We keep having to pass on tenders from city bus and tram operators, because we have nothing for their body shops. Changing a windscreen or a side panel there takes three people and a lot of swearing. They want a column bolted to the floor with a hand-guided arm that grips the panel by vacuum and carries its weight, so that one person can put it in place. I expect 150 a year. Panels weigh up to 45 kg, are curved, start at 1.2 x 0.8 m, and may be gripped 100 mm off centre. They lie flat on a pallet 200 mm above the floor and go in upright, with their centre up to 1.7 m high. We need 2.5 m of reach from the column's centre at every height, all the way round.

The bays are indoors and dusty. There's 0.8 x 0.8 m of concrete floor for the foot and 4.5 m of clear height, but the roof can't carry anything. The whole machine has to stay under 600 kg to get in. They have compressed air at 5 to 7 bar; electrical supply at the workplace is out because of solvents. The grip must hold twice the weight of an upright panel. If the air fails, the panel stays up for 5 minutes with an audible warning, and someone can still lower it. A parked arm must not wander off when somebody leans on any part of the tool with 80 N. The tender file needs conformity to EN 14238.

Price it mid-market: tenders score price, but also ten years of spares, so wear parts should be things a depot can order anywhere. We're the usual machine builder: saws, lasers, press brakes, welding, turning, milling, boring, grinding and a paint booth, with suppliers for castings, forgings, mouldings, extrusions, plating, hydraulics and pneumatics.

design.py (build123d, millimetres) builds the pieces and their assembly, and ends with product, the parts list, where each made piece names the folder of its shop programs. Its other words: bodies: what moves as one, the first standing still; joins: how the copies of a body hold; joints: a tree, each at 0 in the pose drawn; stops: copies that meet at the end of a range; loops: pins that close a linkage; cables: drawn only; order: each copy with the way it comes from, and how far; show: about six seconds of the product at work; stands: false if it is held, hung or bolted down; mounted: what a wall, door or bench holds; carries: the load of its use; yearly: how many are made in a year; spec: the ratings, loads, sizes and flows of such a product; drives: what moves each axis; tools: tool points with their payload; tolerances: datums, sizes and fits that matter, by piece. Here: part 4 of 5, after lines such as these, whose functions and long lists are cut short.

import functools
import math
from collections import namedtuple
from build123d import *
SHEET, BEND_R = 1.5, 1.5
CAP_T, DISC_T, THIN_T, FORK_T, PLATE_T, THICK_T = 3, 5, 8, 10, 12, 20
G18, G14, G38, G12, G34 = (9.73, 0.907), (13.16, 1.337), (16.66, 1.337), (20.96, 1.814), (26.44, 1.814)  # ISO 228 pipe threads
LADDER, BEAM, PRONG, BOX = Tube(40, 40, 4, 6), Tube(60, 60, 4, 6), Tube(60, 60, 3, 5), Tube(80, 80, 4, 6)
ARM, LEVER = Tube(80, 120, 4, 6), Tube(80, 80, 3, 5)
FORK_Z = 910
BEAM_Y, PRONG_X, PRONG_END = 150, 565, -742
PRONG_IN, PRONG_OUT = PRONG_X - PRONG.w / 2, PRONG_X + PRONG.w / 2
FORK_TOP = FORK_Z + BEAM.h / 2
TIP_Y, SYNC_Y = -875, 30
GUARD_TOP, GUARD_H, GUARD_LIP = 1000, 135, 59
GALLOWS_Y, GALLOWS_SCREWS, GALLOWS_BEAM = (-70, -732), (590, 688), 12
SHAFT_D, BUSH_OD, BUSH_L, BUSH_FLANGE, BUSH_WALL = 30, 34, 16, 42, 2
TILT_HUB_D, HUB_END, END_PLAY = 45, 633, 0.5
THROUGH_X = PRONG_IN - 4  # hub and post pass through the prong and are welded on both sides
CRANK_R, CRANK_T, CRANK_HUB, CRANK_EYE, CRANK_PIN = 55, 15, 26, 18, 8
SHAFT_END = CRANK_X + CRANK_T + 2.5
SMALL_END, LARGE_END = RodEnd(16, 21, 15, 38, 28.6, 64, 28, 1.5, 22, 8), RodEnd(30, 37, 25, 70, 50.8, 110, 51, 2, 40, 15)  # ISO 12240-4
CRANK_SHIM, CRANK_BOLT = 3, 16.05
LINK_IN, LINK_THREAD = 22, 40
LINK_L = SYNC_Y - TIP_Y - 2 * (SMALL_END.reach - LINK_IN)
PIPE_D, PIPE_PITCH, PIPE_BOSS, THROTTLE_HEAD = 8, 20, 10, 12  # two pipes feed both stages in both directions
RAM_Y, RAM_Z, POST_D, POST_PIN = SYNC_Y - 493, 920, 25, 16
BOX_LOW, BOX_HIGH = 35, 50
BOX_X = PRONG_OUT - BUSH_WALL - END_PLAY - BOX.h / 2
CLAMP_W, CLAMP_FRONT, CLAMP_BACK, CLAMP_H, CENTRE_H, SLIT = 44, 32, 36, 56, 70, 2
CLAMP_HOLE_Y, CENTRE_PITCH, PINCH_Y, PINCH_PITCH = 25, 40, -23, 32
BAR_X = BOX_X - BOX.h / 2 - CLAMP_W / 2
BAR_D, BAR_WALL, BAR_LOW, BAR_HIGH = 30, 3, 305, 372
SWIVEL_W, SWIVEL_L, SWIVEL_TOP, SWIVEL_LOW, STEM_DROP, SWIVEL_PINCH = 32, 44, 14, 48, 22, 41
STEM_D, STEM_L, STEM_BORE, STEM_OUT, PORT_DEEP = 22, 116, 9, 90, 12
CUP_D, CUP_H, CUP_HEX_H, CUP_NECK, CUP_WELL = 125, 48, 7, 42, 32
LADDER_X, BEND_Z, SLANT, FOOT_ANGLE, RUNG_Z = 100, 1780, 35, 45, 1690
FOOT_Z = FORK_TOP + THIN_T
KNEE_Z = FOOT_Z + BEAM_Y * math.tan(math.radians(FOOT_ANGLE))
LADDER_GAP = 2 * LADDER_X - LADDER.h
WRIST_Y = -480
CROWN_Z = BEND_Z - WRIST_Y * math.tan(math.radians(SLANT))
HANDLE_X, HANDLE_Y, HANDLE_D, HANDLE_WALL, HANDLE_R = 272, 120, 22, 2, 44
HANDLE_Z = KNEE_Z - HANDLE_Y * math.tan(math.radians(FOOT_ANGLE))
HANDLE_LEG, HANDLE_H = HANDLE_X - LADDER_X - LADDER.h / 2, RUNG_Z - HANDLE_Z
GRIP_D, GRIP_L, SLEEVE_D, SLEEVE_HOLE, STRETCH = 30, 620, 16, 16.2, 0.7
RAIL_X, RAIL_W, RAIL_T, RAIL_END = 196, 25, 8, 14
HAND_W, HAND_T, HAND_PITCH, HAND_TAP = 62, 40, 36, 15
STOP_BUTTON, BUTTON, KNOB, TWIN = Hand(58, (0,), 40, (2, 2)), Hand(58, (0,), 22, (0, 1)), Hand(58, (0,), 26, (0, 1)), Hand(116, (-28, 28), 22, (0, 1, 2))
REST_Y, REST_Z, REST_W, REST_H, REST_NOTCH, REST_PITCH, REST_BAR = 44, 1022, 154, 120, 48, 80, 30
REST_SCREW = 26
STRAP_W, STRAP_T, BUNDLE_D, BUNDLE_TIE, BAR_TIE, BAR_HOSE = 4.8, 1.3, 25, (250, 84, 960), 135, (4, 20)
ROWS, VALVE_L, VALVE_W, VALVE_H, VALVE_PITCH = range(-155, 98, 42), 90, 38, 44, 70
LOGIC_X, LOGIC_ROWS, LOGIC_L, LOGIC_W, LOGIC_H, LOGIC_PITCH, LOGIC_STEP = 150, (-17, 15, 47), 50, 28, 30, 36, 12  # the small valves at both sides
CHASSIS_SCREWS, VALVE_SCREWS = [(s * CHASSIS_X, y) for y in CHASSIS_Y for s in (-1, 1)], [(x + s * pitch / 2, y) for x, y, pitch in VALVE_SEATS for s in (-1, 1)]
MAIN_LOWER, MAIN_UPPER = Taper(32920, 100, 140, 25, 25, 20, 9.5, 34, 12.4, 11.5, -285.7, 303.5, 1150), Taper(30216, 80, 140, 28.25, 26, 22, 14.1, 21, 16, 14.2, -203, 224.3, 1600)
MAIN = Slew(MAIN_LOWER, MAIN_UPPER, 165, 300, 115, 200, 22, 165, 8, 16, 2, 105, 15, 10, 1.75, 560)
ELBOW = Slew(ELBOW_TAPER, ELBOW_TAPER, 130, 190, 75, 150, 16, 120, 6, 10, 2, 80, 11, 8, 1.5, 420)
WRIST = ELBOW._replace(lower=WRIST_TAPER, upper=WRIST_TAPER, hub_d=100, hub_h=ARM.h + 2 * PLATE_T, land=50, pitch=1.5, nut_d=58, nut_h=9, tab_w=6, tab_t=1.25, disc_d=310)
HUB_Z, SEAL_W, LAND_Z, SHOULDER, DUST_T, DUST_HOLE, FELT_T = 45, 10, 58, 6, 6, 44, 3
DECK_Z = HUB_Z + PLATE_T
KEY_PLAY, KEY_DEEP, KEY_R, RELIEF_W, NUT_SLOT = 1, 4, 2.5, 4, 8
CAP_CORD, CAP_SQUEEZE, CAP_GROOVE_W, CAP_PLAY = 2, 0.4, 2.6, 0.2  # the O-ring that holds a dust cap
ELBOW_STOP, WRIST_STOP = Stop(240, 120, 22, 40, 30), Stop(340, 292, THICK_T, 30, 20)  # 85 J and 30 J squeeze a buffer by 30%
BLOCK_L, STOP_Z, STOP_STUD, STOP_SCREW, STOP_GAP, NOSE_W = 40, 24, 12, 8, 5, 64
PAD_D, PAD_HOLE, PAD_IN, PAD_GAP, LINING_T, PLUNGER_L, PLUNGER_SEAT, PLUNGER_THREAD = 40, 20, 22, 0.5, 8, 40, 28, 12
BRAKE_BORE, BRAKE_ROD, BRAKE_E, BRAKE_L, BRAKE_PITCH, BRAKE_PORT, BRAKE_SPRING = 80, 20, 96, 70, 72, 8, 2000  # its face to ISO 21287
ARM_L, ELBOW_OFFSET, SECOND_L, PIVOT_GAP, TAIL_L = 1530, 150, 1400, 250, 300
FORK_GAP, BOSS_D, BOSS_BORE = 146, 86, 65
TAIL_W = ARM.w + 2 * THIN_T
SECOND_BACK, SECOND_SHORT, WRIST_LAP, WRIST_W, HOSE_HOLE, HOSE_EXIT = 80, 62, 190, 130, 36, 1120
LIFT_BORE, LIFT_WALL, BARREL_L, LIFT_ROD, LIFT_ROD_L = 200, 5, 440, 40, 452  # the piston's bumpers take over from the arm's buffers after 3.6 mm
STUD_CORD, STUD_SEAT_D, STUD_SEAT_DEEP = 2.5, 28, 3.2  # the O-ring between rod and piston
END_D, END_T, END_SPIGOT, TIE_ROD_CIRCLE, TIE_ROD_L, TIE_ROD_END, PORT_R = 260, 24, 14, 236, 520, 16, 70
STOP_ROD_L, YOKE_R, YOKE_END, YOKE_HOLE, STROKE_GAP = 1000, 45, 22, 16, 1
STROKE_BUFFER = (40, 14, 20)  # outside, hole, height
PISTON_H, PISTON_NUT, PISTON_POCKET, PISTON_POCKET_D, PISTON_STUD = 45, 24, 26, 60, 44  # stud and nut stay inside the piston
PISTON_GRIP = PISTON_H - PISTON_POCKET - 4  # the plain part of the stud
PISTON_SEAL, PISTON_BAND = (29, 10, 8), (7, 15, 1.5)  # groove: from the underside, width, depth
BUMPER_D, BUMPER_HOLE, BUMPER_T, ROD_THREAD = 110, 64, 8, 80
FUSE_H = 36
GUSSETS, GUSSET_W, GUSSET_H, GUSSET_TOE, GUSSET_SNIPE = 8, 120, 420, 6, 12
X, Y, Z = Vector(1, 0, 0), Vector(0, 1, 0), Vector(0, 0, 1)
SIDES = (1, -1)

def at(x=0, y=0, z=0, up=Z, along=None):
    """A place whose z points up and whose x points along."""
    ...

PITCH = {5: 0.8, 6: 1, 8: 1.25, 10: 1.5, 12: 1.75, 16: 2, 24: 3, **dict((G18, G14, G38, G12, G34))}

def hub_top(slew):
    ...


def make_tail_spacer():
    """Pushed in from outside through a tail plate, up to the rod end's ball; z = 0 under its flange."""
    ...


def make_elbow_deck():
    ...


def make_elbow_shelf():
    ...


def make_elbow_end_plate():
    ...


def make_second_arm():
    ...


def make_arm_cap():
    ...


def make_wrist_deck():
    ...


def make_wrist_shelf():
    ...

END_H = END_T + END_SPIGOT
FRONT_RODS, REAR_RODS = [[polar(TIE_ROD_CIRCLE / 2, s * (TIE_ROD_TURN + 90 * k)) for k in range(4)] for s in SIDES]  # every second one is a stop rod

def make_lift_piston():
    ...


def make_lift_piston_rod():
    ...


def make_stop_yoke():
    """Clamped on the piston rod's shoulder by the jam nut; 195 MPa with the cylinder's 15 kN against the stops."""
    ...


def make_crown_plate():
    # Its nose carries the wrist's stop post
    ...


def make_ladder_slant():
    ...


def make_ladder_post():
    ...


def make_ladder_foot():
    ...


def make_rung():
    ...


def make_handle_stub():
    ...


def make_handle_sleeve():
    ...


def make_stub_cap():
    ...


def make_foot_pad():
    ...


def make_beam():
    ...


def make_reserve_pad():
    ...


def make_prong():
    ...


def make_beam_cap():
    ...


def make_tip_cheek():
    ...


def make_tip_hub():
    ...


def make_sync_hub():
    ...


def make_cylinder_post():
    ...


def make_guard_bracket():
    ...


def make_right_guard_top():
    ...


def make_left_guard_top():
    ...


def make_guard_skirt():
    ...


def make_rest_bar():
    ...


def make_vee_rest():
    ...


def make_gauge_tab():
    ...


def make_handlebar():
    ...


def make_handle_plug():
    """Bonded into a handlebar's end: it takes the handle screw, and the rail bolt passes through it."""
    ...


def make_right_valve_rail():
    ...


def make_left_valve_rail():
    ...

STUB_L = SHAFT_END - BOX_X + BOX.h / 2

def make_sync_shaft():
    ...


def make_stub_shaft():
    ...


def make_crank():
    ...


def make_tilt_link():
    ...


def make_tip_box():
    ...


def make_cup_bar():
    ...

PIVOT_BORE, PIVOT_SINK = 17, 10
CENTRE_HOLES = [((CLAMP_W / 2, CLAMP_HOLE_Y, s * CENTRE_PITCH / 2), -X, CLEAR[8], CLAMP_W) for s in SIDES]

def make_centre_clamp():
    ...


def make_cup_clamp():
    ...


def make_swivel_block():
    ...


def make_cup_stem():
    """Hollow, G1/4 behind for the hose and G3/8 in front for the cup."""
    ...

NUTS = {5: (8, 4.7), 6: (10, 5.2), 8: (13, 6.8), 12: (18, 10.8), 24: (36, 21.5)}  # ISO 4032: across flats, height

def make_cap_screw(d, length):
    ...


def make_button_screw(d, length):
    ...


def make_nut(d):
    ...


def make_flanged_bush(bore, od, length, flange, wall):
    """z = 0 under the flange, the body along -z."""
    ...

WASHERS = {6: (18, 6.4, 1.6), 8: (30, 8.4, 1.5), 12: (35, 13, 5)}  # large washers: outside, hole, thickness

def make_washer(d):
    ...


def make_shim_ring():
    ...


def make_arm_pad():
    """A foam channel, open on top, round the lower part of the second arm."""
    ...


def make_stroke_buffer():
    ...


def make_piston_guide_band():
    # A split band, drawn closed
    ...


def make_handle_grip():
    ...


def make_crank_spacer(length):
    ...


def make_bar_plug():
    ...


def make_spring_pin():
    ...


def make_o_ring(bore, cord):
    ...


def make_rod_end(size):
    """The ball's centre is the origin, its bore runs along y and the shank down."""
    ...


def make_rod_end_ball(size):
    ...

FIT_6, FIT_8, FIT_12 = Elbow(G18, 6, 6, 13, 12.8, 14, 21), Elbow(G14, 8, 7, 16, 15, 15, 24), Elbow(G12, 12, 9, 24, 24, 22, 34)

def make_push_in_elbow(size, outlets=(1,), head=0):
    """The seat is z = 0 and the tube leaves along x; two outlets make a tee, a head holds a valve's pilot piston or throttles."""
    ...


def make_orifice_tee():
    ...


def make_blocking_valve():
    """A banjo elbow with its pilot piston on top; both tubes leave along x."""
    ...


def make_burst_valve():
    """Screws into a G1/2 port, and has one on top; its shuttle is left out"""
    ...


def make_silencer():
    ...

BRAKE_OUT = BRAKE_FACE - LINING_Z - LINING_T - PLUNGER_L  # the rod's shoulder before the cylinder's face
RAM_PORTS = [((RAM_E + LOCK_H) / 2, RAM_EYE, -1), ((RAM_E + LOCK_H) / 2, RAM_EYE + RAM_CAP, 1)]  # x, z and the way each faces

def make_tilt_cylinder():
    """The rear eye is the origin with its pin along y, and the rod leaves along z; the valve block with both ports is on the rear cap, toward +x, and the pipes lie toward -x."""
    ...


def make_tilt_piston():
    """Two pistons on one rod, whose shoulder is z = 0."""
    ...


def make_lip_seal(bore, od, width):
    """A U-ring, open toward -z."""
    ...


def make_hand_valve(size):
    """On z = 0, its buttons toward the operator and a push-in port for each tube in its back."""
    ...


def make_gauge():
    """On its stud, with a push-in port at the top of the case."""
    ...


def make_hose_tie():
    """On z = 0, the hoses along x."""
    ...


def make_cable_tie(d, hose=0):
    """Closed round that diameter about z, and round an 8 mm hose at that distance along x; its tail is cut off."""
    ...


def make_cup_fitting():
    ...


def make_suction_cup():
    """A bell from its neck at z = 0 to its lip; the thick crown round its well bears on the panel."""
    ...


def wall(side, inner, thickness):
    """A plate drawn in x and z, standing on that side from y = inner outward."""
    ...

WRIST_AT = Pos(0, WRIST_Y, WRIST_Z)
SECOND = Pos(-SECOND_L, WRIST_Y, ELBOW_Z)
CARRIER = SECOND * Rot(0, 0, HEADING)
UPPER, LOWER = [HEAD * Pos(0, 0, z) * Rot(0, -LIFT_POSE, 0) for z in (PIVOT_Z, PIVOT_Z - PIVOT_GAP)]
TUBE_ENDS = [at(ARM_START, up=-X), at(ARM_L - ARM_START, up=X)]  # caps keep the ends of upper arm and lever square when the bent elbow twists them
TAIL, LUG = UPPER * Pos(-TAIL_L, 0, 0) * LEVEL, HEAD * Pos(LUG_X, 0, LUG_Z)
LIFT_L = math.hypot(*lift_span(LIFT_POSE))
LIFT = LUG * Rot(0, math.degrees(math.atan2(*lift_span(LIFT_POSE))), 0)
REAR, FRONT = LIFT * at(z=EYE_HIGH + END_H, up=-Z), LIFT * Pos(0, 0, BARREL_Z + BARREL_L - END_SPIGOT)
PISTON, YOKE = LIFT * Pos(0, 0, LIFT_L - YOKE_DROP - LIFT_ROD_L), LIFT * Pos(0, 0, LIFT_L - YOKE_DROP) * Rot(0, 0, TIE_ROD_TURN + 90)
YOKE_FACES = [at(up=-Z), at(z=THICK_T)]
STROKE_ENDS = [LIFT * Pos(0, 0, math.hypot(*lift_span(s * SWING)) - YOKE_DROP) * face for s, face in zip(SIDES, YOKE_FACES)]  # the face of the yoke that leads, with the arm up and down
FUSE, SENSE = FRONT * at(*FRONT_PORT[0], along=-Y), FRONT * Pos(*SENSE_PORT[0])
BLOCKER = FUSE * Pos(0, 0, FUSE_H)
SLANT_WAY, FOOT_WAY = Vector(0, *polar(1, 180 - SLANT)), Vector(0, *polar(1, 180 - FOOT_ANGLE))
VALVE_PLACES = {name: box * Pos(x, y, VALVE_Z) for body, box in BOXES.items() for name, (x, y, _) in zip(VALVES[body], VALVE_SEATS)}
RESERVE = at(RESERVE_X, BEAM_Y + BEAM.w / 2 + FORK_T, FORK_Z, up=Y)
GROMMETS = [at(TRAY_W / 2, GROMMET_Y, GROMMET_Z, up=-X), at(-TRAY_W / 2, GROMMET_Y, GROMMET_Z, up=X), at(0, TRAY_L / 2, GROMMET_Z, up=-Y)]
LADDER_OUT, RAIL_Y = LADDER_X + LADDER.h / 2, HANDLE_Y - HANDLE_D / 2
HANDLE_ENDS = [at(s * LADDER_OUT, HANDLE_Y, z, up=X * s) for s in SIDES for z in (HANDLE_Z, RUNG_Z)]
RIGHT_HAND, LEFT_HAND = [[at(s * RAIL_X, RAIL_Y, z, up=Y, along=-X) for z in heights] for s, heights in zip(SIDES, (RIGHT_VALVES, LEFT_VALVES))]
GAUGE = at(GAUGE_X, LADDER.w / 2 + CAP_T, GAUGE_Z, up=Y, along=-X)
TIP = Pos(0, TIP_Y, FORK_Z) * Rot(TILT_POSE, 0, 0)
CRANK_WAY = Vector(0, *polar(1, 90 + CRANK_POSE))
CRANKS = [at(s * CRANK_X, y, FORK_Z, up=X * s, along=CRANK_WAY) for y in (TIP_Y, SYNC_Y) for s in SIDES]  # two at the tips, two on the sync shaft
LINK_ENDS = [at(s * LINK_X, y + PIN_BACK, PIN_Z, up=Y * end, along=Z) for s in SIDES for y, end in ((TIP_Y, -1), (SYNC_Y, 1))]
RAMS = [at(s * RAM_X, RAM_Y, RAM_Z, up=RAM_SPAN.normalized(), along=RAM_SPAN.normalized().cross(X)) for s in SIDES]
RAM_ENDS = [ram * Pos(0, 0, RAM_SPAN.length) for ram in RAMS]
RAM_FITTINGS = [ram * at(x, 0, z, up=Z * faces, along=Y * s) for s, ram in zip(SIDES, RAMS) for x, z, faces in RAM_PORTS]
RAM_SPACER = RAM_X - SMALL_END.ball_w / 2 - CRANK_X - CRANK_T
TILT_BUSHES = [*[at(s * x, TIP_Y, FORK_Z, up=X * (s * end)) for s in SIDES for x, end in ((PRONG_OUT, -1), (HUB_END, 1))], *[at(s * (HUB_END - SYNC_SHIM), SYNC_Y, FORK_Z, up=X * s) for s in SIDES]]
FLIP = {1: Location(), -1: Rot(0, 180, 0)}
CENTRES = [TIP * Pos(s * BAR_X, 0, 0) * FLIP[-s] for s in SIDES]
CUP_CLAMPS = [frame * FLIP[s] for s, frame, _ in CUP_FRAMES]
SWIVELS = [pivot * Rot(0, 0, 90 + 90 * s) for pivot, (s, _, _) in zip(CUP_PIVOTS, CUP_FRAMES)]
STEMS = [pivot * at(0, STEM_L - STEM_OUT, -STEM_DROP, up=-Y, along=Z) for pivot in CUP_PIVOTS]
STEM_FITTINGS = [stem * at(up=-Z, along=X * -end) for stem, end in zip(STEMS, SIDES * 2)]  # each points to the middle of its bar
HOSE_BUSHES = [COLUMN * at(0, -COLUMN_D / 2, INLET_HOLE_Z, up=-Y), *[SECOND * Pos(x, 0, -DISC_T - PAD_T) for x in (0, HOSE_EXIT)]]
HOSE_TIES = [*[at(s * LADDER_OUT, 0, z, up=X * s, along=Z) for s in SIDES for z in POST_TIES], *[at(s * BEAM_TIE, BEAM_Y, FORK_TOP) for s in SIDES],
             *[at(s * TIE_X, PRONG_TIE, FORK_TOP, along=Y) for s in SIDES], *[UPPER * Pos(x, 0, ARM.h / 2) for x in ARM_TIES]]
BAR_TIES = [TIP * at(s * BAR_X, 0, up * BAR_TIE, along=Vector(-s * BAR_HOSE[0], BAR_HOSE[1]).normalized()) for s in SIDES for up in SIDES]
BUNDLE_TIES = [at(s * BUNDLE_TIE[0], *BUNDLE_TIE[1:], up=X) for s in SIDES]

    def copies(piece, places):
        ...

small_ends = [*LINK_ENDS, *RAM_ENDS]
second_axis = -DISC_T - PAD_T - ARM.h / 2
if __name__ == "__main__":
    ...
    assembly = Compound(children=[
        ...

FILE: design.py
        *copies(make_nut(12), [end * Pos(x, y, STROKE_BUFFER[2] + STROKE_GAP + k * NUTS[12][1]) for end, rods in zip(STROKE_ENDS, (REAR_RODS, FRONT_RODS)) for k in (0, 1) for x, y in rods[1::2]]),  # Stroke stop nut
        YOKE * make_stop_yoke(),  # Stop yoke-1
        *copies(make_stroke_buffer(), [YOKE * face * Pos(s * TIE_ROD_CIRCLE / 2, 0) for face in YOKE_FACES for s in SIDES]),  # Stroke buffer
        REAR * Pos(0, -PORT_R, END_H) * make_silencer(),  # Breather-1
        FUSE * make_burst_valve(),  # Hose burst valve-1
        BLOCKER * make_blocking_valve(),  # Blocking valve-1
        SENSE * make_orifice_tee(),  # Orifice tee-1
        PISTON * Pos(0, 0, -PISTON_H) * make_lift_piston(),  # Lift piston-1
        PISTON * at(z=PISTON_SEAL[0] + PISTON_SEAL[1] - PISTON_H, up=-Z) * make_lip_seal(LIFT_BORE - 2 * PISTON_SEAL[2], LIFT_BORE, PISTON_SEAL[1]),  # Piston seal-1
        PISTON * Pos(0, 0, PISTON_BAND[0] - PISTON_H) * make_piston_guide_band(),  # Piston guide band-1
        PISTON * make_lift_piston_rod(),  # Lift piston rod-1
        PISTON * Pos(0, 0, -STUD_SEAT_DEEP / 2) * make_o_ring(PISTON_NUT, STUD_CORD),  # Piston O-ring-1
        PISTON * at(z=PISTON_POCKET - PISTON_H, up=-Z) * make_nut(PISTON_NUT),  # Piston nut, thread lock-1
        PISTON * Pos(0, 0, LIFT_ROD_L + THICK_T) * make_nut(LARGE_END.d),  # Lift jam nut-1
        LIFT * Pos(0, 0, LIFT_L) * make_rod_end(LARGE_END),  # Lift rod end-1
        TAIL * make_rod_end_ball(LARGE_END),  # Lift rod end ball-1
        *copies(make_tail_spacer(), [TAIL * at(y=s * (TAIL_W / 2 + END_PLAY), up=Y * -s) for s in SIDES]),  # Tail spacer

        CARRIER * Pos(0, 0, HUB_Z) * make_elbow_deck(),  # Elbow deck-1
        *copies(make_elbow_end_plate(), [CARRIER * wall(s, FORK_GAP / 2, FORK_T) for s in SIDES]),  # Elbow end plate
        CARRIER * Pos(0, 0, hub_top(ELBOW) - PLATE_T) * make_elbow_shelf(),  # Elbow shelf-1
        SECOND * Pos(-SECOND_BACK, 0, second_axis) * make_second_arm(),  # Second arm-1
        SECOND * Pos(-SECOND_BACK, 0, second_axis) * make_arm_pad(),  # Arm pad-1
        *copies(make_arm_cap(), [SECOND * at(x, 0, second_axis, up=X * s) for x, s in ((-SECOND_BACK, -1), (SECOND_L - SECOND_SHORT, 1))] + [UPPER * end for end in TUBE_ENDS]),  # Arm cap
        WRIST_AT * Pos(0, 0, HUB_Z) * make_wrist_deck(),  # Wrist deck-1
        WRIST_AT * at(z=DECK_Z + ARM.h, along=-X) * make_wrist_shelf(),  # Wrist shelf-1

        Pos(0, WRIST_Y, CROWN_Z) * make_crown_plate(),  # Crown plate-1
        *copies(make_ladder_slant(), [at(s * LADDER_X, 0, BEND_Z, up=X, along=SLANT_WAY) for s in SIDES]),  # Ladder slant
        *copies(make_ladder_post(), [at(s * LADDER_X, 0, KNEE_Z, up=X, along=Z) for s in SIDES]),  # Ladder post
        *copies(make_ladder_foot(), [at(s * LADDER_X, BEAM_Y, FOOT_Z, up=X, along=FOOT_WAY) for s in SIDES]),  # Ladder foot
        Pos(-LADDER_GAP / 2, 0, RUNG_Z) * make_rung(),  # Rung-1
        *copies(make_handle_stub(), [at(s * LADDER_X, LADDER.w / 2, RUNG_Z, up=X, along=Y) for s in SIDES]),  # Handle stub
        *copies(make_stub_cap(), [at(s * LADDER_X, LADDER.w / 2 + HANDLE_Y, RUNG_Z, up=Y) for s in SIDES]),  # Stub cap
        *copies(make_handle_sleeve(), [end * at(up=-Z) for end in HANDLE_ENDS]),  # Handle sleeve
        *copies(make_foot_pad(), [Pos(s * LADDER_X, BEAM_Y, FORK_TOP) for s in SIDES]),  # Foot pad
        Pos(-PRONG_OUT, BEAM_Y, FORK_Z) * make_beam(),  # Beam-1
        RESERVE * at(up=-Z) * make_reserve_pad(),  # Reserve pad-1
        *copies(make_prong(), [at(s * PRONG_X, PRONG_END, FORK_Z, along=Y) for s in SIDES]),  # Prong
        *copies(make_beam_cap(), [*[at(s * PRONG_OUT, BEAM_Y, FORK_Z, up=X * s) for s in SIDES], *[at(s * PRONG_X, PRONG_END, FORK_Z, up=-Y) for s in SIDES]]),  # Beam cap
        *copies(make_tip_cheek(), [at(s * PRONG_OUT, TIP_Y, FORK_Z, up=X * s) for s in SIDES]),  # Tip cheek
        *copies(make_tip_hub(), [at(s * PRONG_OUT, TIP_Y, FORK_Z, up=X * s) for s in SIDES]),  # Tip hub
        *copies(make_sync_hub(), [at(s * THROUGH_X, SYNC_Y, FORK_Z, up=X * s) for s in SIDES]),  # Sync hub
        *copies(make_cylinder_post(), [at(s * THROUGH_X, RAM_Y, RAM_Z, up=X * s) for s in SIDES]),  # Cylinder post
        *copies(make_guard_bracket(), [at(0, y + s * PLATE_T / 2, FORK_TOP, up=Y * -s, along=X * s) for s in SIDES for y in GALLOWS_Y]),  # Guard bracket
        Pos(0, 0, GUARD_TOP) * make_right_guard_top(),  # Right guard top-1
        Pos(0, 0, GUARD_TOP) * make_left_guard_top(),  # Left guard top-1
        *copies(make_guard_skirt(), [Pos(0, 0, GUARD_TOP - GUARD_H), Pos(0, 0, GUARD_TOP - SHEET) * FLIP[-1]]),  # Guard skirt
        *copies(make_button_screw(5, 10), [Pos(s * x, y, GUARD_TOP) for s in SIDES for y in GALLOWS_Y for x in GALLOWS_SCREWS]),  # Guard screw
        at(-LADDER_GAP / 2, REST_Y + THIN_T, REST_Z + REST_SCREW, up=-Y) * make_rest_bar(),  # Rest bar-1
        at(0, REST_Y, REST_Z, up=-Y) * make_vee_rest(),  # Vee rest-1
        *copies(make_washer(6), [at(s * REST_PITCH / 2, REST_Y - THIN_T, REST_Z + REST_SCREW, up=-Y) for s in SIDES]),  # Rest washer
        *copies(make_button_screw(6, 20), [at(s * REST_PITCH / 2, REST_Y - THIN_T - WASHERS[6][2], REST_Z + REST_SCREW, up=-Y) for s in SIDES]),  # Rest screw
        GAUGE * at(up=-Z, along=-X) * make_gauge_tab(),  # Gauge tab-1
        GAUGE * make_gauge(),  # Vacuum gauge-1
        GAUGE * at(z=-CAP_T, up=-Z) * make_nut(G18[0]),  # Gauge nut-1
        *copies(make_flanged_bush(HOSE_HOLE - 4, HOSE_HOLE + 0.1, 11, HOSE_HOLE + 5, 2), HOSE_BUSHES),  # Hose bush
        *copies(make_hose_tie(), HOSE_TIES),  # Hose tie
        *copies(make_cable_tie(BUNDLE_D), BUNDLE_TIES),  # Bundle tie
        *copies(make_cable_tie(BAR_D, math.hypot(*BAR_HOSE)), BAR_TIES),  # Bar tie

        *copies(make_handlebar(), [at(s * LADDER_OUT, HANDLE_Y, HANDLE_Z, up=Y * -s, along=X * s) for s in SIDES]),  # Handlebar
        *copies(make_handle_grip(), [Pos(s * HANDLE_X, HANDLE_Y, HANDLE_Z + (HANDLE_H - GRIP_L) / 2) for s in SIDES]),  # Handle grip
        *copies(make_handle_plug(), HANDLE_ENDS),  # Handle plug
        *copies(make_cap_screw(8, 55), [end * at(z=-LADDER.h, up=-Z) for end in HANDLE_ENDS]),  # Handle screw, thread lock
        at(RAIL_X, RAIL_Y, HANDLE_Z - RAIL_END, up=-Y, along=Z) * make_right_valve_rail(),  # Right valve rail-1
        at(-RAIL_X, RAIL_Y, HANDLE_Z - RAIL_END, up=-Y, along=Z) * make_left_valve_rail(),  # Left valve rail-1
        *copies(make_button_screw(5, 35), [at(s * RAIL_X, RAIL_Y - RAIL_T, z, up=-Y) for s in SIDES for z in (HANDLE_Z, RUNG_Z)]),  # Rail bolt
        *copies(make_nut(5), [at(s * RAIL_X, RAIL_Y + HANDLE_D, z, up=Y) for s in SIDES for z in (HANDLE_Z, RUNG_Z)]),  # Rail nut
        *copies(make_hand_valve(STOP_BUTTON), RIGHT_HAND[::4]),  # Stop button valve
        RIGHT_HAND[1] * make_hand_valve(KNOB),  # Brake selector valve-1
        RIGHT_HAND[2] * make_hand_valve(KNOB),  # Speed control valve-1
        RIGHT_HAND[3] * make_hand_valve(BUTTON),  # Single button valve-1
        *copies(make_hand_valve(TWIN), LEFT_HAND),  # Twin button valve
        *copies(make_button_screw(5, 20), [hand * at(0, s * HAND_PITCH / 2, -RAIL_T, up=-Z) for hand in RIGHT_HAND + LEFT_HAND for s in SIDES]),  # Hand valve screw

        at(-SHAFT_END, SYNC_Y, FORK_Z, up=X, along=CRANK_WAY) * make_sync_shaft(),  # Sync shaft-1
        *copies(make_shim_ring(), [bush * Pos(0, 0, BUSH_WALL + END_PLAY) for bush in TILT_BUSHES[4:]]),  # Sync shim ring
        *copies(make_stub_shaft(), [at(s * (SHAFT_END - STUB_L), TIP_Y, FORK_Z, up=X * s, along=CRANK_WAY) for s in SIDES]),  # Stub shaft
        *copies(make_crank(), CRANKS),  # Crank
        *copies(make_spring_pin(), [crank * at(z=CRANK_T / 2, up=Y) for crank in CRANKS]),  # Crank spring pin
        *copies(make_tilt_link(), [end * at(z=LINK_IN - SMALL_END.reach, up=-Z) for end in LINK_ENDS[::2]]),  # Tilt link
        *copies(make_rod_end(SMALL_END), small_ends),  # Tilt rod end
        *copies(make_rod_end_ball(SMALL_END), small_ends),  # Tilt rod end ball
        *copies(make_nut(SMALL_END.d), [end * at(z=-SMALL_END.reach, up=-Z) for end in small_ends]),  # Tilt jam nut
        *copies(make_crank_spacer(CRANK_SHIM), [crank * at(CRANK_R, up=-Z) for crank in CRANKS]),  # Crank shim
        *copies(make_cap_screw(16, 50), [crank * at(CRANK_R, 0, -CRANK_SHIM - SMALL_END.ball_w, up=-Z) for crank in CRANKS[:2]]),  # Front crank screw
        *copies(make_cap_screw(16, 80), [crank * at(CRANK_R, 0, -CRANK_SHIM - SMALL_END.ball_w, up=-Z) for crank in CRANKS[2:]]),  # Rear crank screw
        *copies(make_crank_spacer(RAM_SPACER), [crank * Pos(CRANK_R, 0, CRANK_T) for crank in CRANKS[2:]]),  # Crank spacer
        *copies(make_nut(16), [crank * Pos(CRANK_R, 0, CRANK_T + (RAM_SPACER + SMALL_END.ball_w) * (k > 1)) for k, crank in enumerate(CRANKS)]),  # Crank nut, thread lock
        *copies(make_tilt_cylinder(), RAMS),  # Tilt cylinder body
        *copies(make_tilt_piston(), [end * Pos(0, 0, -SMALL_END.reach - 10) for end in RAM_ENDS]),  # Tilt cylinder rod
        *copies(make_push_in_elbow(FIT_8, head=THROTTLE_HEAD), RAM_FITTINGS),  # Tilt flow control

        *copies(make_tip_box(), [TIP * at(s * BOX_X, 0, -BOX_LOW, up=X, along=Z) for s in SIDES]),  # Tip box
        *copies(make_centre_clamp(), CENTRES),  # Centre clamp
        *copies(make_cap_screw(8, 60), [clamp * at(*hole[0], up=X) for clamp in CENTRES for hole in CENTRE_HOLES]),  # Centre bolt
        *copies(make_nut(8), [clamp * at(-CLAMP_W / 2 - BOX.wall, *hole[0][1:], up=-X) for clamp in CENTRES for hole in CENTRE_HOLES]),  # Centre nut
        *copies(make_cup_bar(), [TIP * Pos(s * BAR_X, 0, -BAR_LOW) for s in SIDES]),  # Cup bar
        *copies(make_bar_plug(), [TIP * at(s * BAR_X, 0, z, up=Z * end) for s in SIDES for z, end in ((BAR_HIGH, 1), (-BAR_LOW, -1))]),  # Bar plug
        *copies(make_cup_clamp(), CUP_CLAMPS),  # Cup clamp
        *copies(make_cap_screw(6, 40), [clamp * at(CLAMP_W / 2, PINCH_Y, s * PINCH_PITCH / 2, up=X) for clamp in CUP_CLAMPS + CENTRES for s in SIDES]),  # Pinch screw
        *copies(make_swivel_block(), SWIVELS),  # Swivel block
        *copies(make_cap_screw(10, 60), [clamp * at(CLAMP_W / 2 - PIVOT_SINK, CLAMP_HOLE_Y, 0, up=X) for clamp in CUP_CLAMPS]),  # Swivel screw
        *copies(make_cap_screw(6, 30), [swivel * at(SWIVEL_W / 2, 0, -SWIVEL_PINCH, up=X) for swivel in SWIVELS]),  # Stem screw
        *copies(make_cup_stem(), STEMS),  # Cup stem
        *copies(make_push_in_elbow(FIT_8), [*STEM_FITTINGS, RESERVE]),  # Vacuum elbow
        *copies(make_cup_fitting(), [stem * Pos(0, 0, STEM_L) for stem in STEMS]),  # Cup fitting
        *copies(make_suction_cup(), [stem * Pos(0, 0, STEM_L + CUP_HEX_H) for stem in STEMS]),  # Suction cup
    ])


# ---------------------------------------------------------------- the product

def n(name, *numbers):
    return [f"{name}-{k}" for k in numbers or (1,)]


def span(name, first, last):
    return n(name, *range(first, last + 1))


def one(*names, k=1):
    return [f"{name}-{k}" for name in names]


def joined(how, firsts, seconds):
    """Joins copy to copy, or one copy to several."""
    count = max(len(firsts), len(seconds))
    return [[firsts[k * len(firsts) // count], seconds[k * len(seconds) // count], how] for k in range(count)]


def thread(male, size, start, end):
    d, pitch = size if isinstance(size, tuple) else (size, PITCH[size])
    return {"male": male, "d": d, "pitch": pitch, "from": list(start), "to": list(end)}


def axial(male, size, start, end):
    return thread(male, size, (0, 0, start), (0, 0, end))


def made(material, finish, *names):
    return {name: {"folder": name.lower().replace(" ", "_"), "material": material, "finish": finish} for name in names}


def unit(name, material, finish, grams, *threads, **more):
    return {"bought": name, "material": material, "finish": finish, "grams": grams, **({"threads": list(threads)} if threads else {}), **more}


def valve(name, grams, finish="anodised aluminium", material="aluminium", pitch=VALVE_PITCH):
    return unit(name, material, finish, grams, *[thread(False, 5, (s * pitch / 2, 0, 0), (s * pitch / 2, 0, 12)) for s in SIDES])


def small_valve(name, grams):
    return valve(name, grams, "#3b4450 plastic", "PA6-GF30", LOGIC_PITCH)


def hand_valve(name, grams, finish="black plastic"):
    return unit(name, "PA6-GF30", finish, grams, *[thread(False, 5, (0, s * HAND_PITCH / 2, 0), (0, s * HAND_PITCH / 2, HAND_TAP)) for s in SIDES])


def fitting(name, size, grams, finish="black plastic"):
    return unit(name, "brass", finish, grams, axial(True, size.thread, 0, -size.stud))


def taper_pieces(name, b):
    bearing = f"taper roller bearing {b.code}, {b.bore} x {b.od} x {b.width}"
    return {f"{name} bearing {ring_} ring": unit(bearing, "bearing steel 100Cr6", "ground steel", round(thirds * b.grams / 3)) for ring_, thirds in (("outer", 1), ("inner", 2))}


def slew_pieces(name, slew, nut_grams, washer_grams):
    b, code = slew.upper, slew.upper.bore // 5
    return {**taper_pieces(name, b),
            f"{name} shaft seal": unit(f"rotary shaft seal {slew.land} x {b.od} x {SEAL_W}, type A, nbr", "rubber", "black rubber", b.od - 40),
            f"{name} cap O-ring": {"bought": f"ORING {b.od}x{CAP_CORD}"},
            f"{name} felt ring": unit(f"polyamide felt ring {slew.nut_d - 8} x {b.bore + 1} x 4", "PA6 felt", "#9a9a92 plastic", slew.nut_d // 40),
            f"{name} tab washer": unit(f"DIN 5406 tab washer MB{code}", "steel", "steel", washer_grams),
            f"{name} lock nut": unit(f"DIN 981 slotted lock nut KM{code}, M{b.bore} x {slew.pitch}", "steel", "steel", nut_grams, axial(False, (b.bore, slew.pitch), 0, slew.nut_h))}


def stop_buffer(stop, grams):
    return unit(f"polyurethane stop buffer {stop.d} x {stop.h}, 90 Shore A, steel face, one stud M8 x {STOP_STUD}", "polyurethane rubber", "black rubber", grams, axial(True, STOP_SCREW, 0, -STOP_STUD))


def rod_end_pieces(name, size, grams):
    bought = f"female rod end M{size.d} x {size.pitch}, right-hand, bore {size.d}"
    return {name: unit(bought, "zinc steel", "zinc steel", grams, axial(False, (size.d, size.pitch), -size.reach, size.thread - size.reach)), f"{name} ball": unit(bought, "bearing steel", "chrome", grams // 4)}


WHITE, GREY = "#e2e3e8 paint", "#62625b anodised aluminium"
S235, S355, ALUMINIUM = "mild steel S235", "structural steel S355", "aluminium 6061-T6"
BRAKE_RAM = f"spring-applied compact air cylinder 80 x 10, {BRAKE_SPRING} N, released from 4.5 bar"
TILT_RAM = "tandem air cylinder 50 x 80, both stages double-acting, with rear eye and built-on double piloted non-return valve, 2160 N out and 1980 N in at 6 bar"
PIVOT_BEARING, UNION_NAME, CUP_NAME = "double-row deep groove ball bearing 4306-2RS, 30 x 72 x 27", "rotary air union G3/4, one passage, 12 mm tube, 10 bar", "bell suction cup 125 mm, nitrile, G3/8 male, 645 N at -70 kPa"
PIN_BOLT, END_SCREW, PISTON_LOCK, CRANK_NUT = "Pin screw, thread lock", "End screw, thread lock", "Piston nut, thread lock", "Crank nut, thread lock"
HANDLE_SCREW, PLUNGER_SCREW, FLANGE_SCREW = "Handle screw, thread lock", "Plunger screw, thread lock", "Flange screw, thread lock"
STANDARD = {
    "Inlet screw": "ISO4762 M8x12", "Main flange screw": "ISO4017 M16x50", FLANGE_SCREW: "ISO4017 M10x55", "Tool screw": "ISO4762 M10x55", "Chassis screw": "ISO7380 M5x12", "Chassis nut": "ISO4032 M5",
    PLUNGER_SCREW: "ISO4762 M12x25", "Caliper screw": "ISO4762 M8x100", "Buffer screw": "ISO4762 M12x25", "Tank screw": "ISO4762 M6x16", "Lid screw": "TAPPING 4.2x9.5", "Valve screw": "ISO10642 M5x12",
    "Cabinet screw": "ISO4762 M6x12", "Box screw": "ISO4762 M6x20", PIN_BOLT: "ISO4762 M12x25", END_SCREW: "ISO7380 M8x16", "Eye screw": "ISO4762 M12x90",
    "Cover O-ring": "ORING 193x4", "Piston O-ring": "ORING 24x2.5", "Tie rod": f"ROD M12x{TIE_ROD_L}", "Tie rod nut": "ISO4032 M12", PISTON_LOCK: "ISO4032 M24", "Guard screw": "ISO7380 M5x10", "Rest screw": "ISO7380 M6x20",
    HANDLE_SCREW: "ISO4762 M8x55", "Rail bolt": "ISO7380 M5x35", "Rail nut": "ISO4032 M5", "Hand valve screw": "ISO7380 M5x20", "Tilt jam nut": "ISO4035 M16x1.5", "Front crank screw": "ISO4762 M16x50",
    "Rear crank screw": "ISO4762 M16x80", CRANK_NUT: "ISO4035 M16", "Centre bolt": "ISO4762 M8x60", "Centre nut": "ISO4032 M8", "Pinch screw": "ISO4762 M6x40", "Swivel screw": "ISO4762 M10x60",
    "Stem screw": "ISO4762 M6x30", "Stop rod": f"ROD M12x{STOP_ROD_L}", "Stroke stop nut": "ISO4032 M12", "Lowering valve screw": "ISO7380 M5x20"}

pieces = {
    **made(S235, WHITE, "Base plate", "Gusset", "Inlet pad", "Head web", "Mount bar", "Tie link", "Arm cap", "Lever cap", "Stub cap", "Beam cap", "Foot pad", "Guard bracket", "Rest bar", "Gauge tab", "Tip box", "Handle sleeve", "Reserve pad",
           "Valve hanger"),
    **made(S355, WHITE, "Column", "Column cap", "Slew pad", "Main hub", "Elbow hub", "Wrist hub", "Head deck", "Head plate", "Cylinder lug", "Head upright", "Upper arm", "Parallel lever", "Tail plate",
           "Arm ear", "Pivot boss", "Tie pin", "Elbow deck", "Elbow end plate", "Elbow shelf", "Second arm", "Wrist deck", "Wrist shelf", "Crown plate", "Ladder slant", "Ladder post", "Ladder foot",
           "Rung", "Handle stub", "Beam", "Prong", "Tip cheek", "Tip hub", "Sync hub", "Cylinder post", "Stop block", "Stop post", "Tool pad", "Sync shaft"),

    **made("steel DC01", WHITE, "Valve box", "Valve box lid", "Right guard top", "Left guard top", "Guard skirt"),
    **made(S355, "steel", "Main brake disc", "Elbow brake disc", "Brake disc", "Stub shaft", "Bearing spacer", "Main cone spacer", "Elbow cone spacer", "Wrist cone spacer"),
    **made(S355, "zinc steel", "Crank", "Tail spacer", "Pivot collar", "Pivot sleeve", "Tilt link", "Buffer pin", "Brake plunger", "Stop ring", "Stop yoke"),
    **made(S235, "#77766c zinc steel", "Cup bar", "Cup stem"),
    **made("steel C45", "blackened steel", "Elbow spindle", "Wrist spindle"),
    **made("alloy steel 42CrMo4", "blackened steel", "Main spindle", "Pivot pin", "Cylinder pin"),
    **made("steel C45", "chrome", "Lift piston rod"),
    **made("stainless steel 304", "stainless steel", "Handlebar", "Caliper shim", "Caliper sleeve"),
    **made(ALUMINIUM, "anodised aluminium", "Brake caliper", "Cylinder eye", "Lift cylinder rear cover", "Lift cylinder front cover", "Lift cylinder barrel", "Lift piston", "Right valve rail",
           "Left valve rail", "Centre clamp", "Main dust cap", "Elbow dust cap", "Wrist dust cap"),  # felt is glued to the caps, and glue wouldn't hold on acetal
    **made(ALUMINIUM, "aluminium", "Handle plug", "Valve chassis"),
    **made(ALUMINIUM, GREY, "Cup clamp", "Swivel block"),
    **made("acetal (POM)", "black plastic", "Vee rest"),
    **made("rubber NBR", "black rubber", "Piston bumper"),
    **{name: {"bought": size, **({"finish": "zinc steel"} if size.startswith(("ISO4762", "ISO7380", "ISO4017", "ISO10642")) and name != "Rest screw" else {})} for name, size in STANDARD.items()},
    **taper_pieces("Main lower", MAIN_LOWER), **slew_pieces("Main", MAIN, 400, 40), **slew_pieces("Elbow", ELBOW, 170, 19), **slew_pieces("Wrist", WRIST, 85, 10),
    **rod_end_pieces("Lift rod end", LARGE_END, 880), **rod_end_pieces("Tilt rod end", SMALL_END, 170),
    "Air service unit": unit("filter regulator G1/2 with lockable shut-off valve, gauge and wall bracket, 10 bar", "aluminium", "#3b4450 paint", 950),
    "Column stop button valve": unit("latching mushroom stop button air valve 3/2, 12 mm tubes, vents its outlet, with wall bracket, 10 bar", "aluminium", "#c0281e paint", 520),
    "Air tank": unit("air receiver 10 l, 11 bar, with non-return valve and drain", "steel", WHITE, 5200),
    "Rotary union stem": unit(UNION_NAME, "brass", "nickel", 260, axial(True, G34, 0, -14)),
    "Rotary union body": unit(UNION_NAME, "aluminium", "anodised aluminium", 140),
    "Grease nipple": unit("grease nipple M6, DIN 71412 A, straight", "zinc steel", "zinc steel", 3.1, axial(True, 6, 0, -5.5)),
    "Stop buffer": stop_buffer(ELBOW_STOP, 85), "Wrist stop buffer": stop_buffer(WRIST_STOP, 40),
    "Stroke buffer": unit("polyurethane ring buffer 40 x 14 x 20, 90 Shore A, steel face", "polyurethane rubber", "black rubber", 45),
    "Stop ring dowel": unit("hardened dowel pin 10 m6 x 60 with pulling thread, steel, ISO 8735", "hardened steel, 60 HRC", "ground steel", 34),
    "Brake lining": unit("moulded brake lining ring 40 x 20 x 8, friction 0.4 on steel", "bakelite", "#5a3d2a plastic", 14),
    "Lift buffer": unit("rubber buffer sleeve 40 x 24 x 110", "rubber", "black rubber", 105),
    "Arm pad": unit("self-adhesive foam rubber channel, 80 mm inside, 20 mm walls, 1140 long", "foam", "black rubber", 500),
    "Brake cylinder body": unit(BRAKE_RAM, "aluminium", "anodised aluminium", 1300, thread(False, G18, (BRAKE_E / 2, 0, BRAKE_PORT), (BRAKE_E / 2 - 7, 0, BRAKE_PORT))),
    "Brake cylinder rod": unit(BRAKE_RAM, "steel", "chrome", 280, axial(False, PLUNGER_THREAD, -BRAKE_OUT, 20 - BRAKE_OUT)),
    "Brake line elbow": fitting("push-in elbow G1/8, 6 mm tube, swivelling, 10 bar", FIT_6, 12),
    "Brake line tee": fitting("push-in tee G1/8, 6 mm tube, swivelling, 10 bar", FIT_6, 15),
    "Tilt flow control": fitting("push-in elbow G1/4 with two one-way throttles, meter-in and meter-out, 8 mm tube, 10 bar", FIT_8, 55),
    "Vacuum elbow": fitting("push-in elbow G1/4, 8 mm tube, swivelling, 10 bar", FIT_8, 22, "#55554f plastic"),
    "Blocking valve": fitting("air-piloted blocking valve 2/2 G1/2, banjo, shut both ways without its pilot, 12 mm tube, 4 mm pilot, 10 bar", FIT_12, 190, "nickel"),
    "Orifice tee": fitting("push-in tee G1/8 with a 1.5 mm orifice, 6 mm tube, swivelling, 10 bar", FIT_6, 16),
    "Hose burst valve": unit("hose burst valve G1/2, male and female, shuts at 1100 l/min, 10 bar", "brass", "nickel", 120, axial(True, G12, 0, -FIT_12.stud), axial(False, G12, FUSE_H, FUSE_H - 14)),
    "Breather": unit("sintered breather silencer G1/4", "brass", "brass", 14, axial(True, G14, 0, -7)),
    "Grommet": unit("rubber grommet 42 x 36 x 1.5", "rubber", "black rubber", 6),
    "Air manifold": valve("air distributor block, six push-in ports, 10 bar", 320),
    "Tool manifold": valve("air distributor block, four push-in ports, 10 bar", 320),
    "Priority valve": valve("pressure sequence valve, shut under 4 bar, with a branch on its inlet, 10 bar", 420),
    "Flow amplifier": valve("pilot-operated precision pressure regulator (flow amplifier) with feed and exhaust throttles, 10 bar", 480),
    "Lift trim valve": valve("air-piloted bias relay, up to 0.5 bar more or less, limited to 5 bar", 450),
    "Load selector valve": valve("bistable air-piloted selector valve 3/2, differential pilots, with a branch on the dominant one, 10 bar", 380),
    "Balance regulator": valve("precision pressure regulator with gauge, 0.5 to 8 bar", 450, "#3b4450 paint"),
    "Tilt valve": valve("air-piloted 5/3 valve, vented centre, with silencers, 10 bar", 380),
    "Vacuum filter": valve("vacuum filter and distributor, seven open outlets, 40 micron", 300),
    "Vacuum valve": valve("bistable air-piloted vacuum valve 3/2, differential pilots, with a branch on its inlet", 340),
    "Brake relay valve": valve("air-piloted valve 3/2, spring return, vents its outlet, 10 bar", 300),
    "Vacuum ejector": valve("air-saving venturi vacuum ejector with non-return valve and silencer, -75 to -85 kPa, 200 l/min", 350),
    "Vacuum alarm": valve("vacuum-piloted valve with air whistle, 6 l/min at 4 bar, sounds from -70 kPa upward", 330),
    "Pressure trip valve": small_valve("pressure threshold valve 3/2, vents its outlet under 4.5 bar, 10 bar", 90),
    "Set-down valve": small_valve("pressure threshold valve 3/2, normally open, passes under 3.6 bar at its pilot, 10 bar", 90),
    "Time delay valve": small_valve("pneumatic on-delay timer 3/2, 0.1 to 15 s, set to 1.5 s", 90),
    "Grip switch valve": small_valve("vacuum-piloted valve 3/2, normally closed, set to -70 kPa", 90),
    "Loss switch valve": small_valve("vacuum-piloted valve 3/2, normally open, set to -20 kPa", 90),
    "Shuttle valve": small_valve("shuttle valve (OR element) on its base, 4 mm tubes, 10 bar", 55),
    "Enable distributor": small_valve("air distributor block, seven push-in ports of 4 mm, 10 bar", 55),
    "Two-hand distributor": small_valve("air distributor block, three push-in ports of 4 mm, 10 bar", 50),
    "Pivot bearing outer ring": unit(PIVOT_BEARING, "bearing steel 100Cr6", "ground steel", 270),
    "Pivot bearing inner ring": unit(PIVOT_BEARING, "bearing steel 100Cr6", "ground steel", 230),
    "Pivot circlip": unit("internal circlip DIN 472, 72 x 2.5", "spring steel", "blackened steel", 20, flexible=True),
    "Rivet nut": unit("closed-end blind rivet nut M6 with a seal under its flat head, sheet 3-5.5, steel", "zinc steel", "zinc steel", 7, axial(False, 6, -10, -22.5)),
    "Rest washer": unit("large washer ISO 7093 M6 x 18", "steel", "blackened steel", 3),
    "Pin washer": unit("heavy hardened washer DIN 6340 M12, 35 x 13 x 5", "steel", "blackened steel", 32),
    "End washer": unit("penny washer M8 x 30", "steel", "zinc steel", 8),
    "Tie bush": unit("flanged composite bush 20 x 23 x 11.5, flange 30", "steel with bronze and PTFE", "steel", 12),
    "Flanged bush": unit("flanged composite bush 30 x 34 x 16, flange 42", "steel with bronze and PTFE", "steel", 32),
    "Rod bush": unit("wrapped composite bush 40 x 44 x 20", "steel with bronze and PTFE", "bronze", 40),
    "Rod seal": unit("rod seal with wiper 40 x 50 x 7, NBR", "rubber", "#1f7a55 rubber", 5),
    "Seal circlip": unit("internal circlip DIN 472, 50 x 2", "spring steel", "blackened steel", 8, flexible=True),
    "Piston seal": unit("low-friction piston seal 200 x 184 x 10, NBR", "rubber", "black rubber", 45),
    "Piston guide band": unit("split piston guide band 200 x 15 x 1.5, PTFE", "PTFE", "#c9a24a plastic", 30, flexible=True),
    "Lift jam nut": unit("thin nut ISO 8675 M30 x 2", "steel", "zinc steel", 125, axial(False, (30, 2), 0, 15)),
    "Vacuum gauge": unit("vacuum gauge 63 mm, -1 to 0 bar, stud mounting, 6 mm tube", "steel", "#3a3a38 paint", 130, axial(True, G18, 0, -10)),
    "Gauge nut": unit("hex lock nut G1/8, 14 across flats, 3.5 high", "brass", "nickel", 3, axial(False, G18, 0, 3.5)),
    "Hose bush": unit("snap bush for a 36 mm hole", "PA6", "black plastic", 3),
    "Bar plug": unit("ribbed plug for 30 x 3 tube", "LDPE", "#9a9a92 plastic", 4),
    "Hose tie": unit("self-adhesive cable tie mount with tie", "PA6", "black plastic", 3),
    "Bundle tie": unit("cable tie 4.8 x 200, nylon, 220 N", "PA6", "black plastic", 1, flexible=True),
    "Bar tie": unit("cable tie 4.8 x 200, nylon, 220 N", "PA6", "#1f6a48 plastic", 1, flexible=True),
    "Sync shim ring": unit("shim ring 30 x 42 x 2, steel, DIN 988", "steel", "steel", 11),
    "Handle grip": unit("foam rubber grip sleeve 30 x 22 x 620", "foam", "black rubber", 60),
    "Stop button valve": hand_valve("latching mushroom stop button air valve 3/2 in a housing, vents its outlet, 4 mm push-in ports", 160),
    "Brake selector valve": hand_valve("two-position selector air valve 3/2 with knob in a housing, 4 mm push-in ports", 150),
    "Speed control valve": hand_valve("miniature pressure regulator with knob in a housing, 4 mm push-in ports", 150, "#7a7a76 plastic"),
    "Single button valve": hand_valve("push button air valve 3/2 in a housing, 4 mm push-in ports", 140),
    "Twin button valve": hand_valve("twin push button air valve 2 x 3/2 in a housing, 4 mm push-in ports", 260),
    "Lowering valve": hand_valve("shrouded push button air valve 2/2 with silencer in a housing, spring return, 6 mm push-in port, 10 bar", 170),
    "Crank spring pin": unit("spring pin ISO 8752 heavy 8 x 50", "spring steel", "blackened steel", 11),
    "Crank shim": unit("steel spacer ring 22 x 16.5 x 3", "steel", "zinc steel", 4),
    "Crank spacer": unit("steel spacer sleeve 22 x 16.5 x 7", "steel", "zinc steel", 9),
    "Tilt cylinder body": unit(TILT_RAM, "aluminium", "anodised aluminium", 2200, *[thread(False, G14, (x, 0, z), (x, 0, z - 10 * s)) for x, z, s in RAM_PORTS]),
    "Tilt cylinder rod": unit(TILT_RAM, "chromed steel C45", "chrome", 950, axial(True, (SMALL_END.d, SMALL_END.pitch), 0, 32)),
    "Cup fitting": unit(CUP_NAME, "aluminium", "#16181f anodised aluminium", 22, axial(True, G38, 0, -10)),
    "Suction cup": unit(CUP_NAME, "nitrile rubber", "#122c6b rubber", 130, flexible=True),
}

pieces["Lift piston rod"]["threads"] = [axial(True, PISTON_NUT, -PISTON_STUD, -PISTON_GRIP), axial(True, (LARGE_END.d, LARGE_END.pitch), LIFT_ROD_L + RELIEF_W, LIFT_ROD_L + ROD_THREAD)]
pieces["Tilt link"]["threads"] = [axial(True, (SMALL_END.d, SMALL_END.pitch), *ends) for ends in ((0, LINK_THREAD), (LINK_L - LINK_THREAD, LINK_L))]

SLEW_NAMES = ("Main", "Elbow", "Wrist")
CABINET_VALVES = one("Lift trim valve", "Priority valve", "Flow amplifier", "Load selector valve", "Air manifold", "Pressure trip valve", "Set-down valve", "Time delay valve") + n("Balance regulator", 1, 2)
TOOL_VALVES = one("Tilt valve", "Vacuum filter", "Vacuum valve", "Brake relay valve", "Vacuum ejector", "Tool manifold", "Vacuum alarm",
                  "Two-hand distributor", "Enable distributor", "Grip switch valve", "Loss switch valve", "Shuttle valve") + n("Time delay valve", 2)
BOX_SCREWS = [span("Valve screw", 1, 2 * len(CABINET_VALVES)), span("Valve screw", 2 * len(CABINET_VALVES) + 1, 2 * len(VALVE_PLACES))]
HAND_VALVES = [[*one("Brake selector valve", "Speed control valve", "Single button valve"), *span("Stop button valve", 1, 2)], span("Twin button valve", 1, 3)]
HAND_SCREWS = [span("Hand valve screw", 1, 10), span("Hand valve screw", 11, 16)]
RAILS, GUARD_TOPS = one("Right valve rail", "Left valve rail"), one("Right guard top", "Left guard top")
DECKS, DISCS = one("Head deck", "Elbow deck", "Wrist deck"), one("Main brake disc", "Elbow brake disc", "Brake disc")
FLANGE_SCREWS = [span("Main flange screw", 1, MAIN.screws), span(FLANGE_SCREW, 1, ELBOW.screws), span("Tool screw", 1, WRIST.screws)]
CUPS, CONES = [[one(f"Main lower bearing {ring_}", f"Main bearing {ring_}"), n(f"Elbow bearing {ring_}", 1, 2), n(f"Wrist bearing {ring_}", 1, 2)] for ring_ in ("outer ring", "inner ring")]
BRAKE_LINES = ["Brake line elbow-1", *n("Brake line tee", 1, 2)]
BOTH = (1, 2)


def pair(name, k):
    return n(name, 2 * k - 1, 2 * k)


def four(name, k):
    return span(name, 4 * k - 3, 4 * k)


def hub_side(k):
    """What turns with the hub of slew k."""
    name = SLEW_NAMES[k - 1]
    return [*one(f"{name} hub", f"{name} shaft seal", f"{name} dust cap", f"{name} cap O-ring", f"{name} felt ring"), *CUPS[k - 1], DECKS[k - 1], *one("Grease nipple", "Caliper shim", k=k)]


def spindle_side(k):
    name = SLEW_NAMES[k - 1]
    return [*one(f"{name} spindle", f"{name} cone spacer", f"{name} tab washer", f"{name} lock nut"), *CONES[k - 1], DISCS[k - 1], *FLANGE_SCREWS[k - 1]]


def pivot_fixed(*numbers):
    return [c for k in numbers for c in (*pair("Pivot bearing inner ring", k), *one("Pivot collar", "Pivot sleeve", "Bearing spacer", "Pivot pin", PIN_BOLT, k=k))]


def pivot_turning(*numbers):
    return [c for k in numbers for c in (f"Pivot boss-{k}", *pair("Pivot bearing outer ring", k), *pair("Pivot circlip", k))]


def in_box(name, k, count):
    return span(name, count * (k - 1) + 1, count * k)


def valve_box(k):
    return [*one("Valve box", "Valve box lid", "Valve chassis", k=k), *four("Lid screw", k), *four(("Cabinet screw", "Box screw")[k - 1], 1), *in_box("Grommet", k, len(GROMMETS)),
            *BOX_SCREWS[k - 1], *in_box("Chassis screw", k, len(CHASSIS_SCREWS)), *in_box("Chassis nut", k, len(CHASSIS_SCREWS)), *(CABINET_VALVES, TOOL_VALVES)[k - 1]]


def tip_body(k):
    return [*one("Tip box", "Stub shaft", "Crank", "Crank shim", "Crank spring pin", "Front crank screw", CRANK_NUT, "Centre clamp", "Cup bar", k=k), f"Tilt rod end ball-{2 * k - 1}", *four("Pinch screw", k), *pair("Pinch screw", 4 + k),
            *[c for name in ("Centre bolt", "Centre nut", "Bar plug", "Bar tie", "Cup clamp", "Swivel block", "Swivel screw", "Stem screw", "Cup stem", "Vacuum elbow", "Cup fitting", "Suction cup") for c in pair(name, k)]]


SIDE_NAMES = dict(zip(BOTH, ("right", "left")))
bodies = {
    "base": one("Base plate", "Column"),
    "head": [*hub_side(1), *pivot_fixed(1, 2), *valve_box(1), *one("Head plate", "Head web", "Air tank", "Rotary union body", "Cylinder pin", "Pin washer"), f"{PIN_BOLT}-5",
             *one("Valve hanger", "Lowering valve"), *pair("Lowering valve screw", 1),
             *pair("Cylinder lug", 1), *pair("Head upright", 1), *pair("Buffer pin", 1), *pair("Lift buffer", 1), *four("Buffer screw", 1), *four("Mount bar", 1), *four("Tank screw", 1)],
    "upper arm": [*one("Upper arm", "Tie pin", "Lift rod end ball"), *pivot_turning(1, 3), *pair("Tail plate", 1), *pair("Tail spacer", 1), *pair("Arm ear", 2), *pair("Arm cap", 2), *pair("End washer", 1), *pair(END_SCREW, 1),
                  *one("Cylinder pin", "Pin washer", k=2), f"{PIN_BOLT}-6", *span("Hose tie", 11, 13)],
    "lever": ["Parallel lever-1", "Tie pin-2", *pivot_turning(2, 4), *pair("Arm ear", 1), *pair("Arm ear", 3), *pair("Lever cap", 1), *pair("End washer", 2), *pair(END_SCREW, 2)],
    **{f"tie link {k}": [f"Tie link-{k}", *pair("Tie bush", k)] for k in BOTH},
    "lift barrel": [*one("Lift cylinder barrel", "Cylinder eye", "Lift cylinder rear cover", "Lift cylinder front cover", "Rod bush", "Rod seal", "Seal circlip", "Breather", "Hose burst valve", "Blocking valve", "Orifice tee"),
                    *pair("Flanged bush", 1), *pair("Cover O-ring", 1), *pair("Piston bumper", 1), *four("Eye screw", 1), *pair("Tie rod", 1), *pair("Stop rod", 1), *span("Tie rod nut", 1, 8), *span("Stroke stop nut", 1, 8)],
    "lift piston": one("Lift piston rod", "Lift piston", "Piston seal", "Piston guide band", "Piston O-ring", PISTON_LOCK, "Stop yoke", "Lift jam nut", "Lift rod end") + four("Stroke buffer", 1),
    "elbow": [*hub_side(2), *pivot_fixed(3, 4), *pair("Elbow end plate", 1), "Elbow shelf-1", *pair("Stop block", 1), *pair("Stop buffer", 1)],
    "second arm": [*one("Second arm", "Arm pad", "Slew pad", "Stop ring", "Wrist shelf"), *spindle_side(2), *hub_side(3), *pair("Stop ring dowel", 1), *pair("Arm cap", 1), *pair("Stop block", 2), *pair("Wrist stop buffer", 1), *n("Hose bush", 2, 3)],
    "tool": [*spindle_side(3), *valve_box(2), *one("Crown plate", "Tool pad", "Stop post", "Rung", "Beam", "Reserve pad", "Rest bar", "Vee rest", "Gauge tab", "Vacuum gauge", "Gauge nut"),
             "Vacuum elbow-5", *RAILS, *GUARD_TOPS, *sum(HAND_VALVES + HAND_SCREWS, []),
             *[c for name in ("Ladder slant", "Ladder post", "Ladder foot", "Handle stub", "Stub cap", "Foot pad", "Prong", "Tip cheek", "Tip hub", "Sync hub", "Cylinder post", "Guard skirt",
                              "Rest screw", "Rest washer", "Handlebar", "Handle grip", "Bundle tie") for c in pair(name, 1)],
             *[c for name in ("Beam cap", "Guard bracket", "Rivet nut", "Handle sleeve", "Handle plug", HANDLE_SCREW, "Rail bolt", "Rail nut") for c in four(name, 1)],
             *span("Guard screw", 1, 8), *span("Hose tie", 1, 10), *span("Flanged bush", 3, 8), *pair("End washer", 3), *pair(END_SCREW, 3)],
    "sync shaft": ["Sync shaft-1", *pair("Sync shim ring", 1), *pair("Crank", 2), *pair("Crank shim", 2), *pair("Crank spring pin", 2), *pair("Rear crank screw", 1), *pair("Crank spacer", 1), *pair(CRANK_NUT, 2), *n("Tilt rod end ball", 2, 4, 5, 6)],
    **{f"{side} tip": tip_body(k) for k, side in SIDE_NAMES.items()},
    **{f"{side} link": [f"Tilt link-{k}", *pair("Tilt rod end", k), *pair("Tilt jam nut", k)] for k, side in SIDE_NAMES.items()},
    **{f"{side} tilt barrel": [f"Tilt cylinder body-{k}", *pair("Tilt flow control", k)] for k, side in SIDE_NAMES.items()},
    **{f"{side} tilt rod": [f"Tilt cylinder rod-{k}", *one("Tilt rod end", "Tilt jam nut", k=4 + k)] for k, side in SIDE_NAMES.items()},
    **{f"{name.lower()} caliper": [*one("Brake caliper", "Brake lining", "Brake cylinder body", k=k), BRAKE_LINES[k - 1], *four("Caliper sleeve", k), *four("Caliper screw", k)] for k, name in enumerate(SLEW_NAMES, 1)},
    **{f"{name.lower()} brake pad": [*one("Brake plunger", PLUNGER_SCREW, "Brake cylinder rod", k=k), f"Brake lining-{3 + k}"] for k, name in enumerate(SLEW_NAMES, 1)},
}

# MIG fillets, and butt welds at the ladder's mitres; the guards are TIG-welded along their top edge. Beam, prongs and ladder are welded all round and tested for leaks.
# On upper arm and lever, the seam at each side of a cap joins cap, tube and side plate; it is laid before the boss goes in.
WELDS = [
    (n("Column"), [*one("Base plate", "Column cap"), *pair("Inlet pad", 1), *span("Gusset", 1, GUSSETS)]), (n("Base plate"), span("Gusset", 1, GUSSETS)),
    *[(n(plate_), [f"Main hub-1", *pair("Cylinder lug", 1), *four("Mount bar", 1)]) for plate_ in ("Head deck", "Head plate")],
    (n("Head deck"), n("Valve hanger")), (n("Head plate"), [*pair("Head upright", 1), "Head web-1"]), (n("Head web"), pair("Head upright", 1)),
    (n("Upper arm"), [*pair("Tail plate", 1), *pair("Arm ear", 2), "Tie pin-1"]), (n("Parallel lever"), [*pair("Arm ear", 1), *pair("Arm ear", 3), "Tie pin-2"]),
    (n("Upper arm"), pair("Arm cap", 2)), (n("Parallel lever"), pair("Lever cap", 1)),
    (span("Pivot boss", 1, 4), [*pair("Tail plate", 1), *span("Arm ear", 1, 6)]),
    *[(n(plate_), ["Elbow hub-1", *pair("Elbow end plate", 1)]) for plate_ in ("Elbow deck", "Elbow shelf")],
    (DECKS[1:], four("Stop block", 1)),
    (n("Second arm"), [*one("Slew pad", "Wrist deck", "Wrist shelf"), *pair("Arm cap", 1)]), (n("Wrist hub"), one("Wrist deck", "Wrist shelf")),
    (n("Crown plate"), [*one("Tool pad", "Stop post"), *pair("Ladder slant", 1)]), (n("Rung"), pair("Ladder post", 1)), (n("Rest bar"), pair("Ladder foot", 1)), (n("Gauge tab"), n("Ladder post")),
    ([c for k in BOTH for c in one("Ladder foot", "Handle stub", k=k)], four("Handle sleeve", 1)),
    *[(pair(a, 1), pair(b, 1)) for a, b in (("Ladder slant", "Ladder post"), ("Ladder post", "Ladder foot"), ("Ladder foot", "Foot pad"), ("Ladder post", "Handle stub"), ("Handle stub", "Stub cap"),
                                            ("Prong", "Tip cheek"), ("Tip cheek", "Tip hub"), ("Prong", "Sync hub"), ("Prong", "Cylinder post"), ("Tip box", "Stub shaft"))],
    (n("Beam"), ["Reserve pad-1", *pair("Foot pad", 1), *pair("Prong", 1), *pair("Beam cap", 1)]), (pair("Prong", 1), pair("Beam cap", 2)), (pair("Prong", 1), four("Guard bracket", 1)), (GUARD_TOPS, pair("Guard skirt", 1))]
PRESSED = [
    *[(n(f"{name} hub"), [*cups, *one(f"{name} shaft seal", f"{name} cap O-ring")]) for name, cups in zip(SLEW_NAMES, CUPS)],
    *[(n(f"{name} dust cap"), n(f"{name} cap O-ring")) for name in SLEW_NAMES],
    (span("Pivot boss", 1, 4), span("Pivot bearing outer ring", 1, 8)), (pair("Tie link", 1), four("Tie bush", 1)), (pair("Buffer pin", 1), pair("Lift buffer", 1)),
    (["Cylinder eye-1", *pair("Tip hub", 1)], span("Flanged bush", 1, 6)), (pair("Sync hub", 1), pair("Flanged bush", 4)), (n("Lift cylinder front cover"), n("Rod bush")),
    (one("Lift cylinder rear cover", "Lift cylinder front cover"), pair("Cover O-ring", 1)),
    (four("Crank", 1), four("Crank spring pin", 1)), *[(n(name), pair("Stop ring dowel", 1)) for name in ("Stop ring", "Elbow spindle", "Slew pad")],
    (["Column-1", "Second arm-1", "Second arm-1"], span("Hose bush", 1, 3)), (pair("Cup bar", 1), four("Bar plug", 1)), (pair("Handlebar", 1), pair("Handle grip", 1))]
GLUED = [(span("Brake caliper", 1, 3) + span("Brake plunger", 1, 3), span("Brake lining", 1, 6)), (one("Lift cylinder rear cover", "Lift cylinder front cover"), pair("Piston bumper", 1)),
         (pair("Handlebar", 1), four("Handle plug", 1)), (n("Stop yoke"), four("Stroke buffer", 1)),
         (n("Second arm"), n("Arm pad")), *[(n(f"{name} dust cap"), n(f"{name} felt ring")) for name in SLEW_NAMES],
         (pair("Ladder post", 1), span("Hose tie", 1, 6)), (n("Beam"), pair("Hose tie", 4)), (pair("Prong", 1), pair("Hose tie", 5)), (n("Upper arm"), span("Hose tie", 11, 13))]
CLAMPED = [(pair("Cup bar", 1), pair("Centre clamp", 1)), (pair("Cup bar", 1), four("Cup clamp", 1)), (four("Swivel block", 1), four("Cup stem", 1)), (pair("Cup bar", 1), four("Bar tie", 1))]
CRIMPED = [(pair("Ladder slant", 1)[::-1], four("Rivet nut", 1))]
joins = [join for how, sets in (("weld", WELDS), ("press", PRESSED), ("glue", GLUED), ("clamp", CLAMPED), ("crimp", CRIMPED)) for firsts, seconds in sets for join in joined(how, firsts, seconds)]


def joint(name, kind, parent, child, point, axis, travel=None, **more):
    return {"name": name, "type": kind, "on": parent, "moves": child, "at": list(point), "axis": list(axis), **({"range": list(travel)} if travel else {}), **more}


def loop(first, second, point, axis):
    return {"between": [first, second], "at": list(point), "axis": list(axis)}
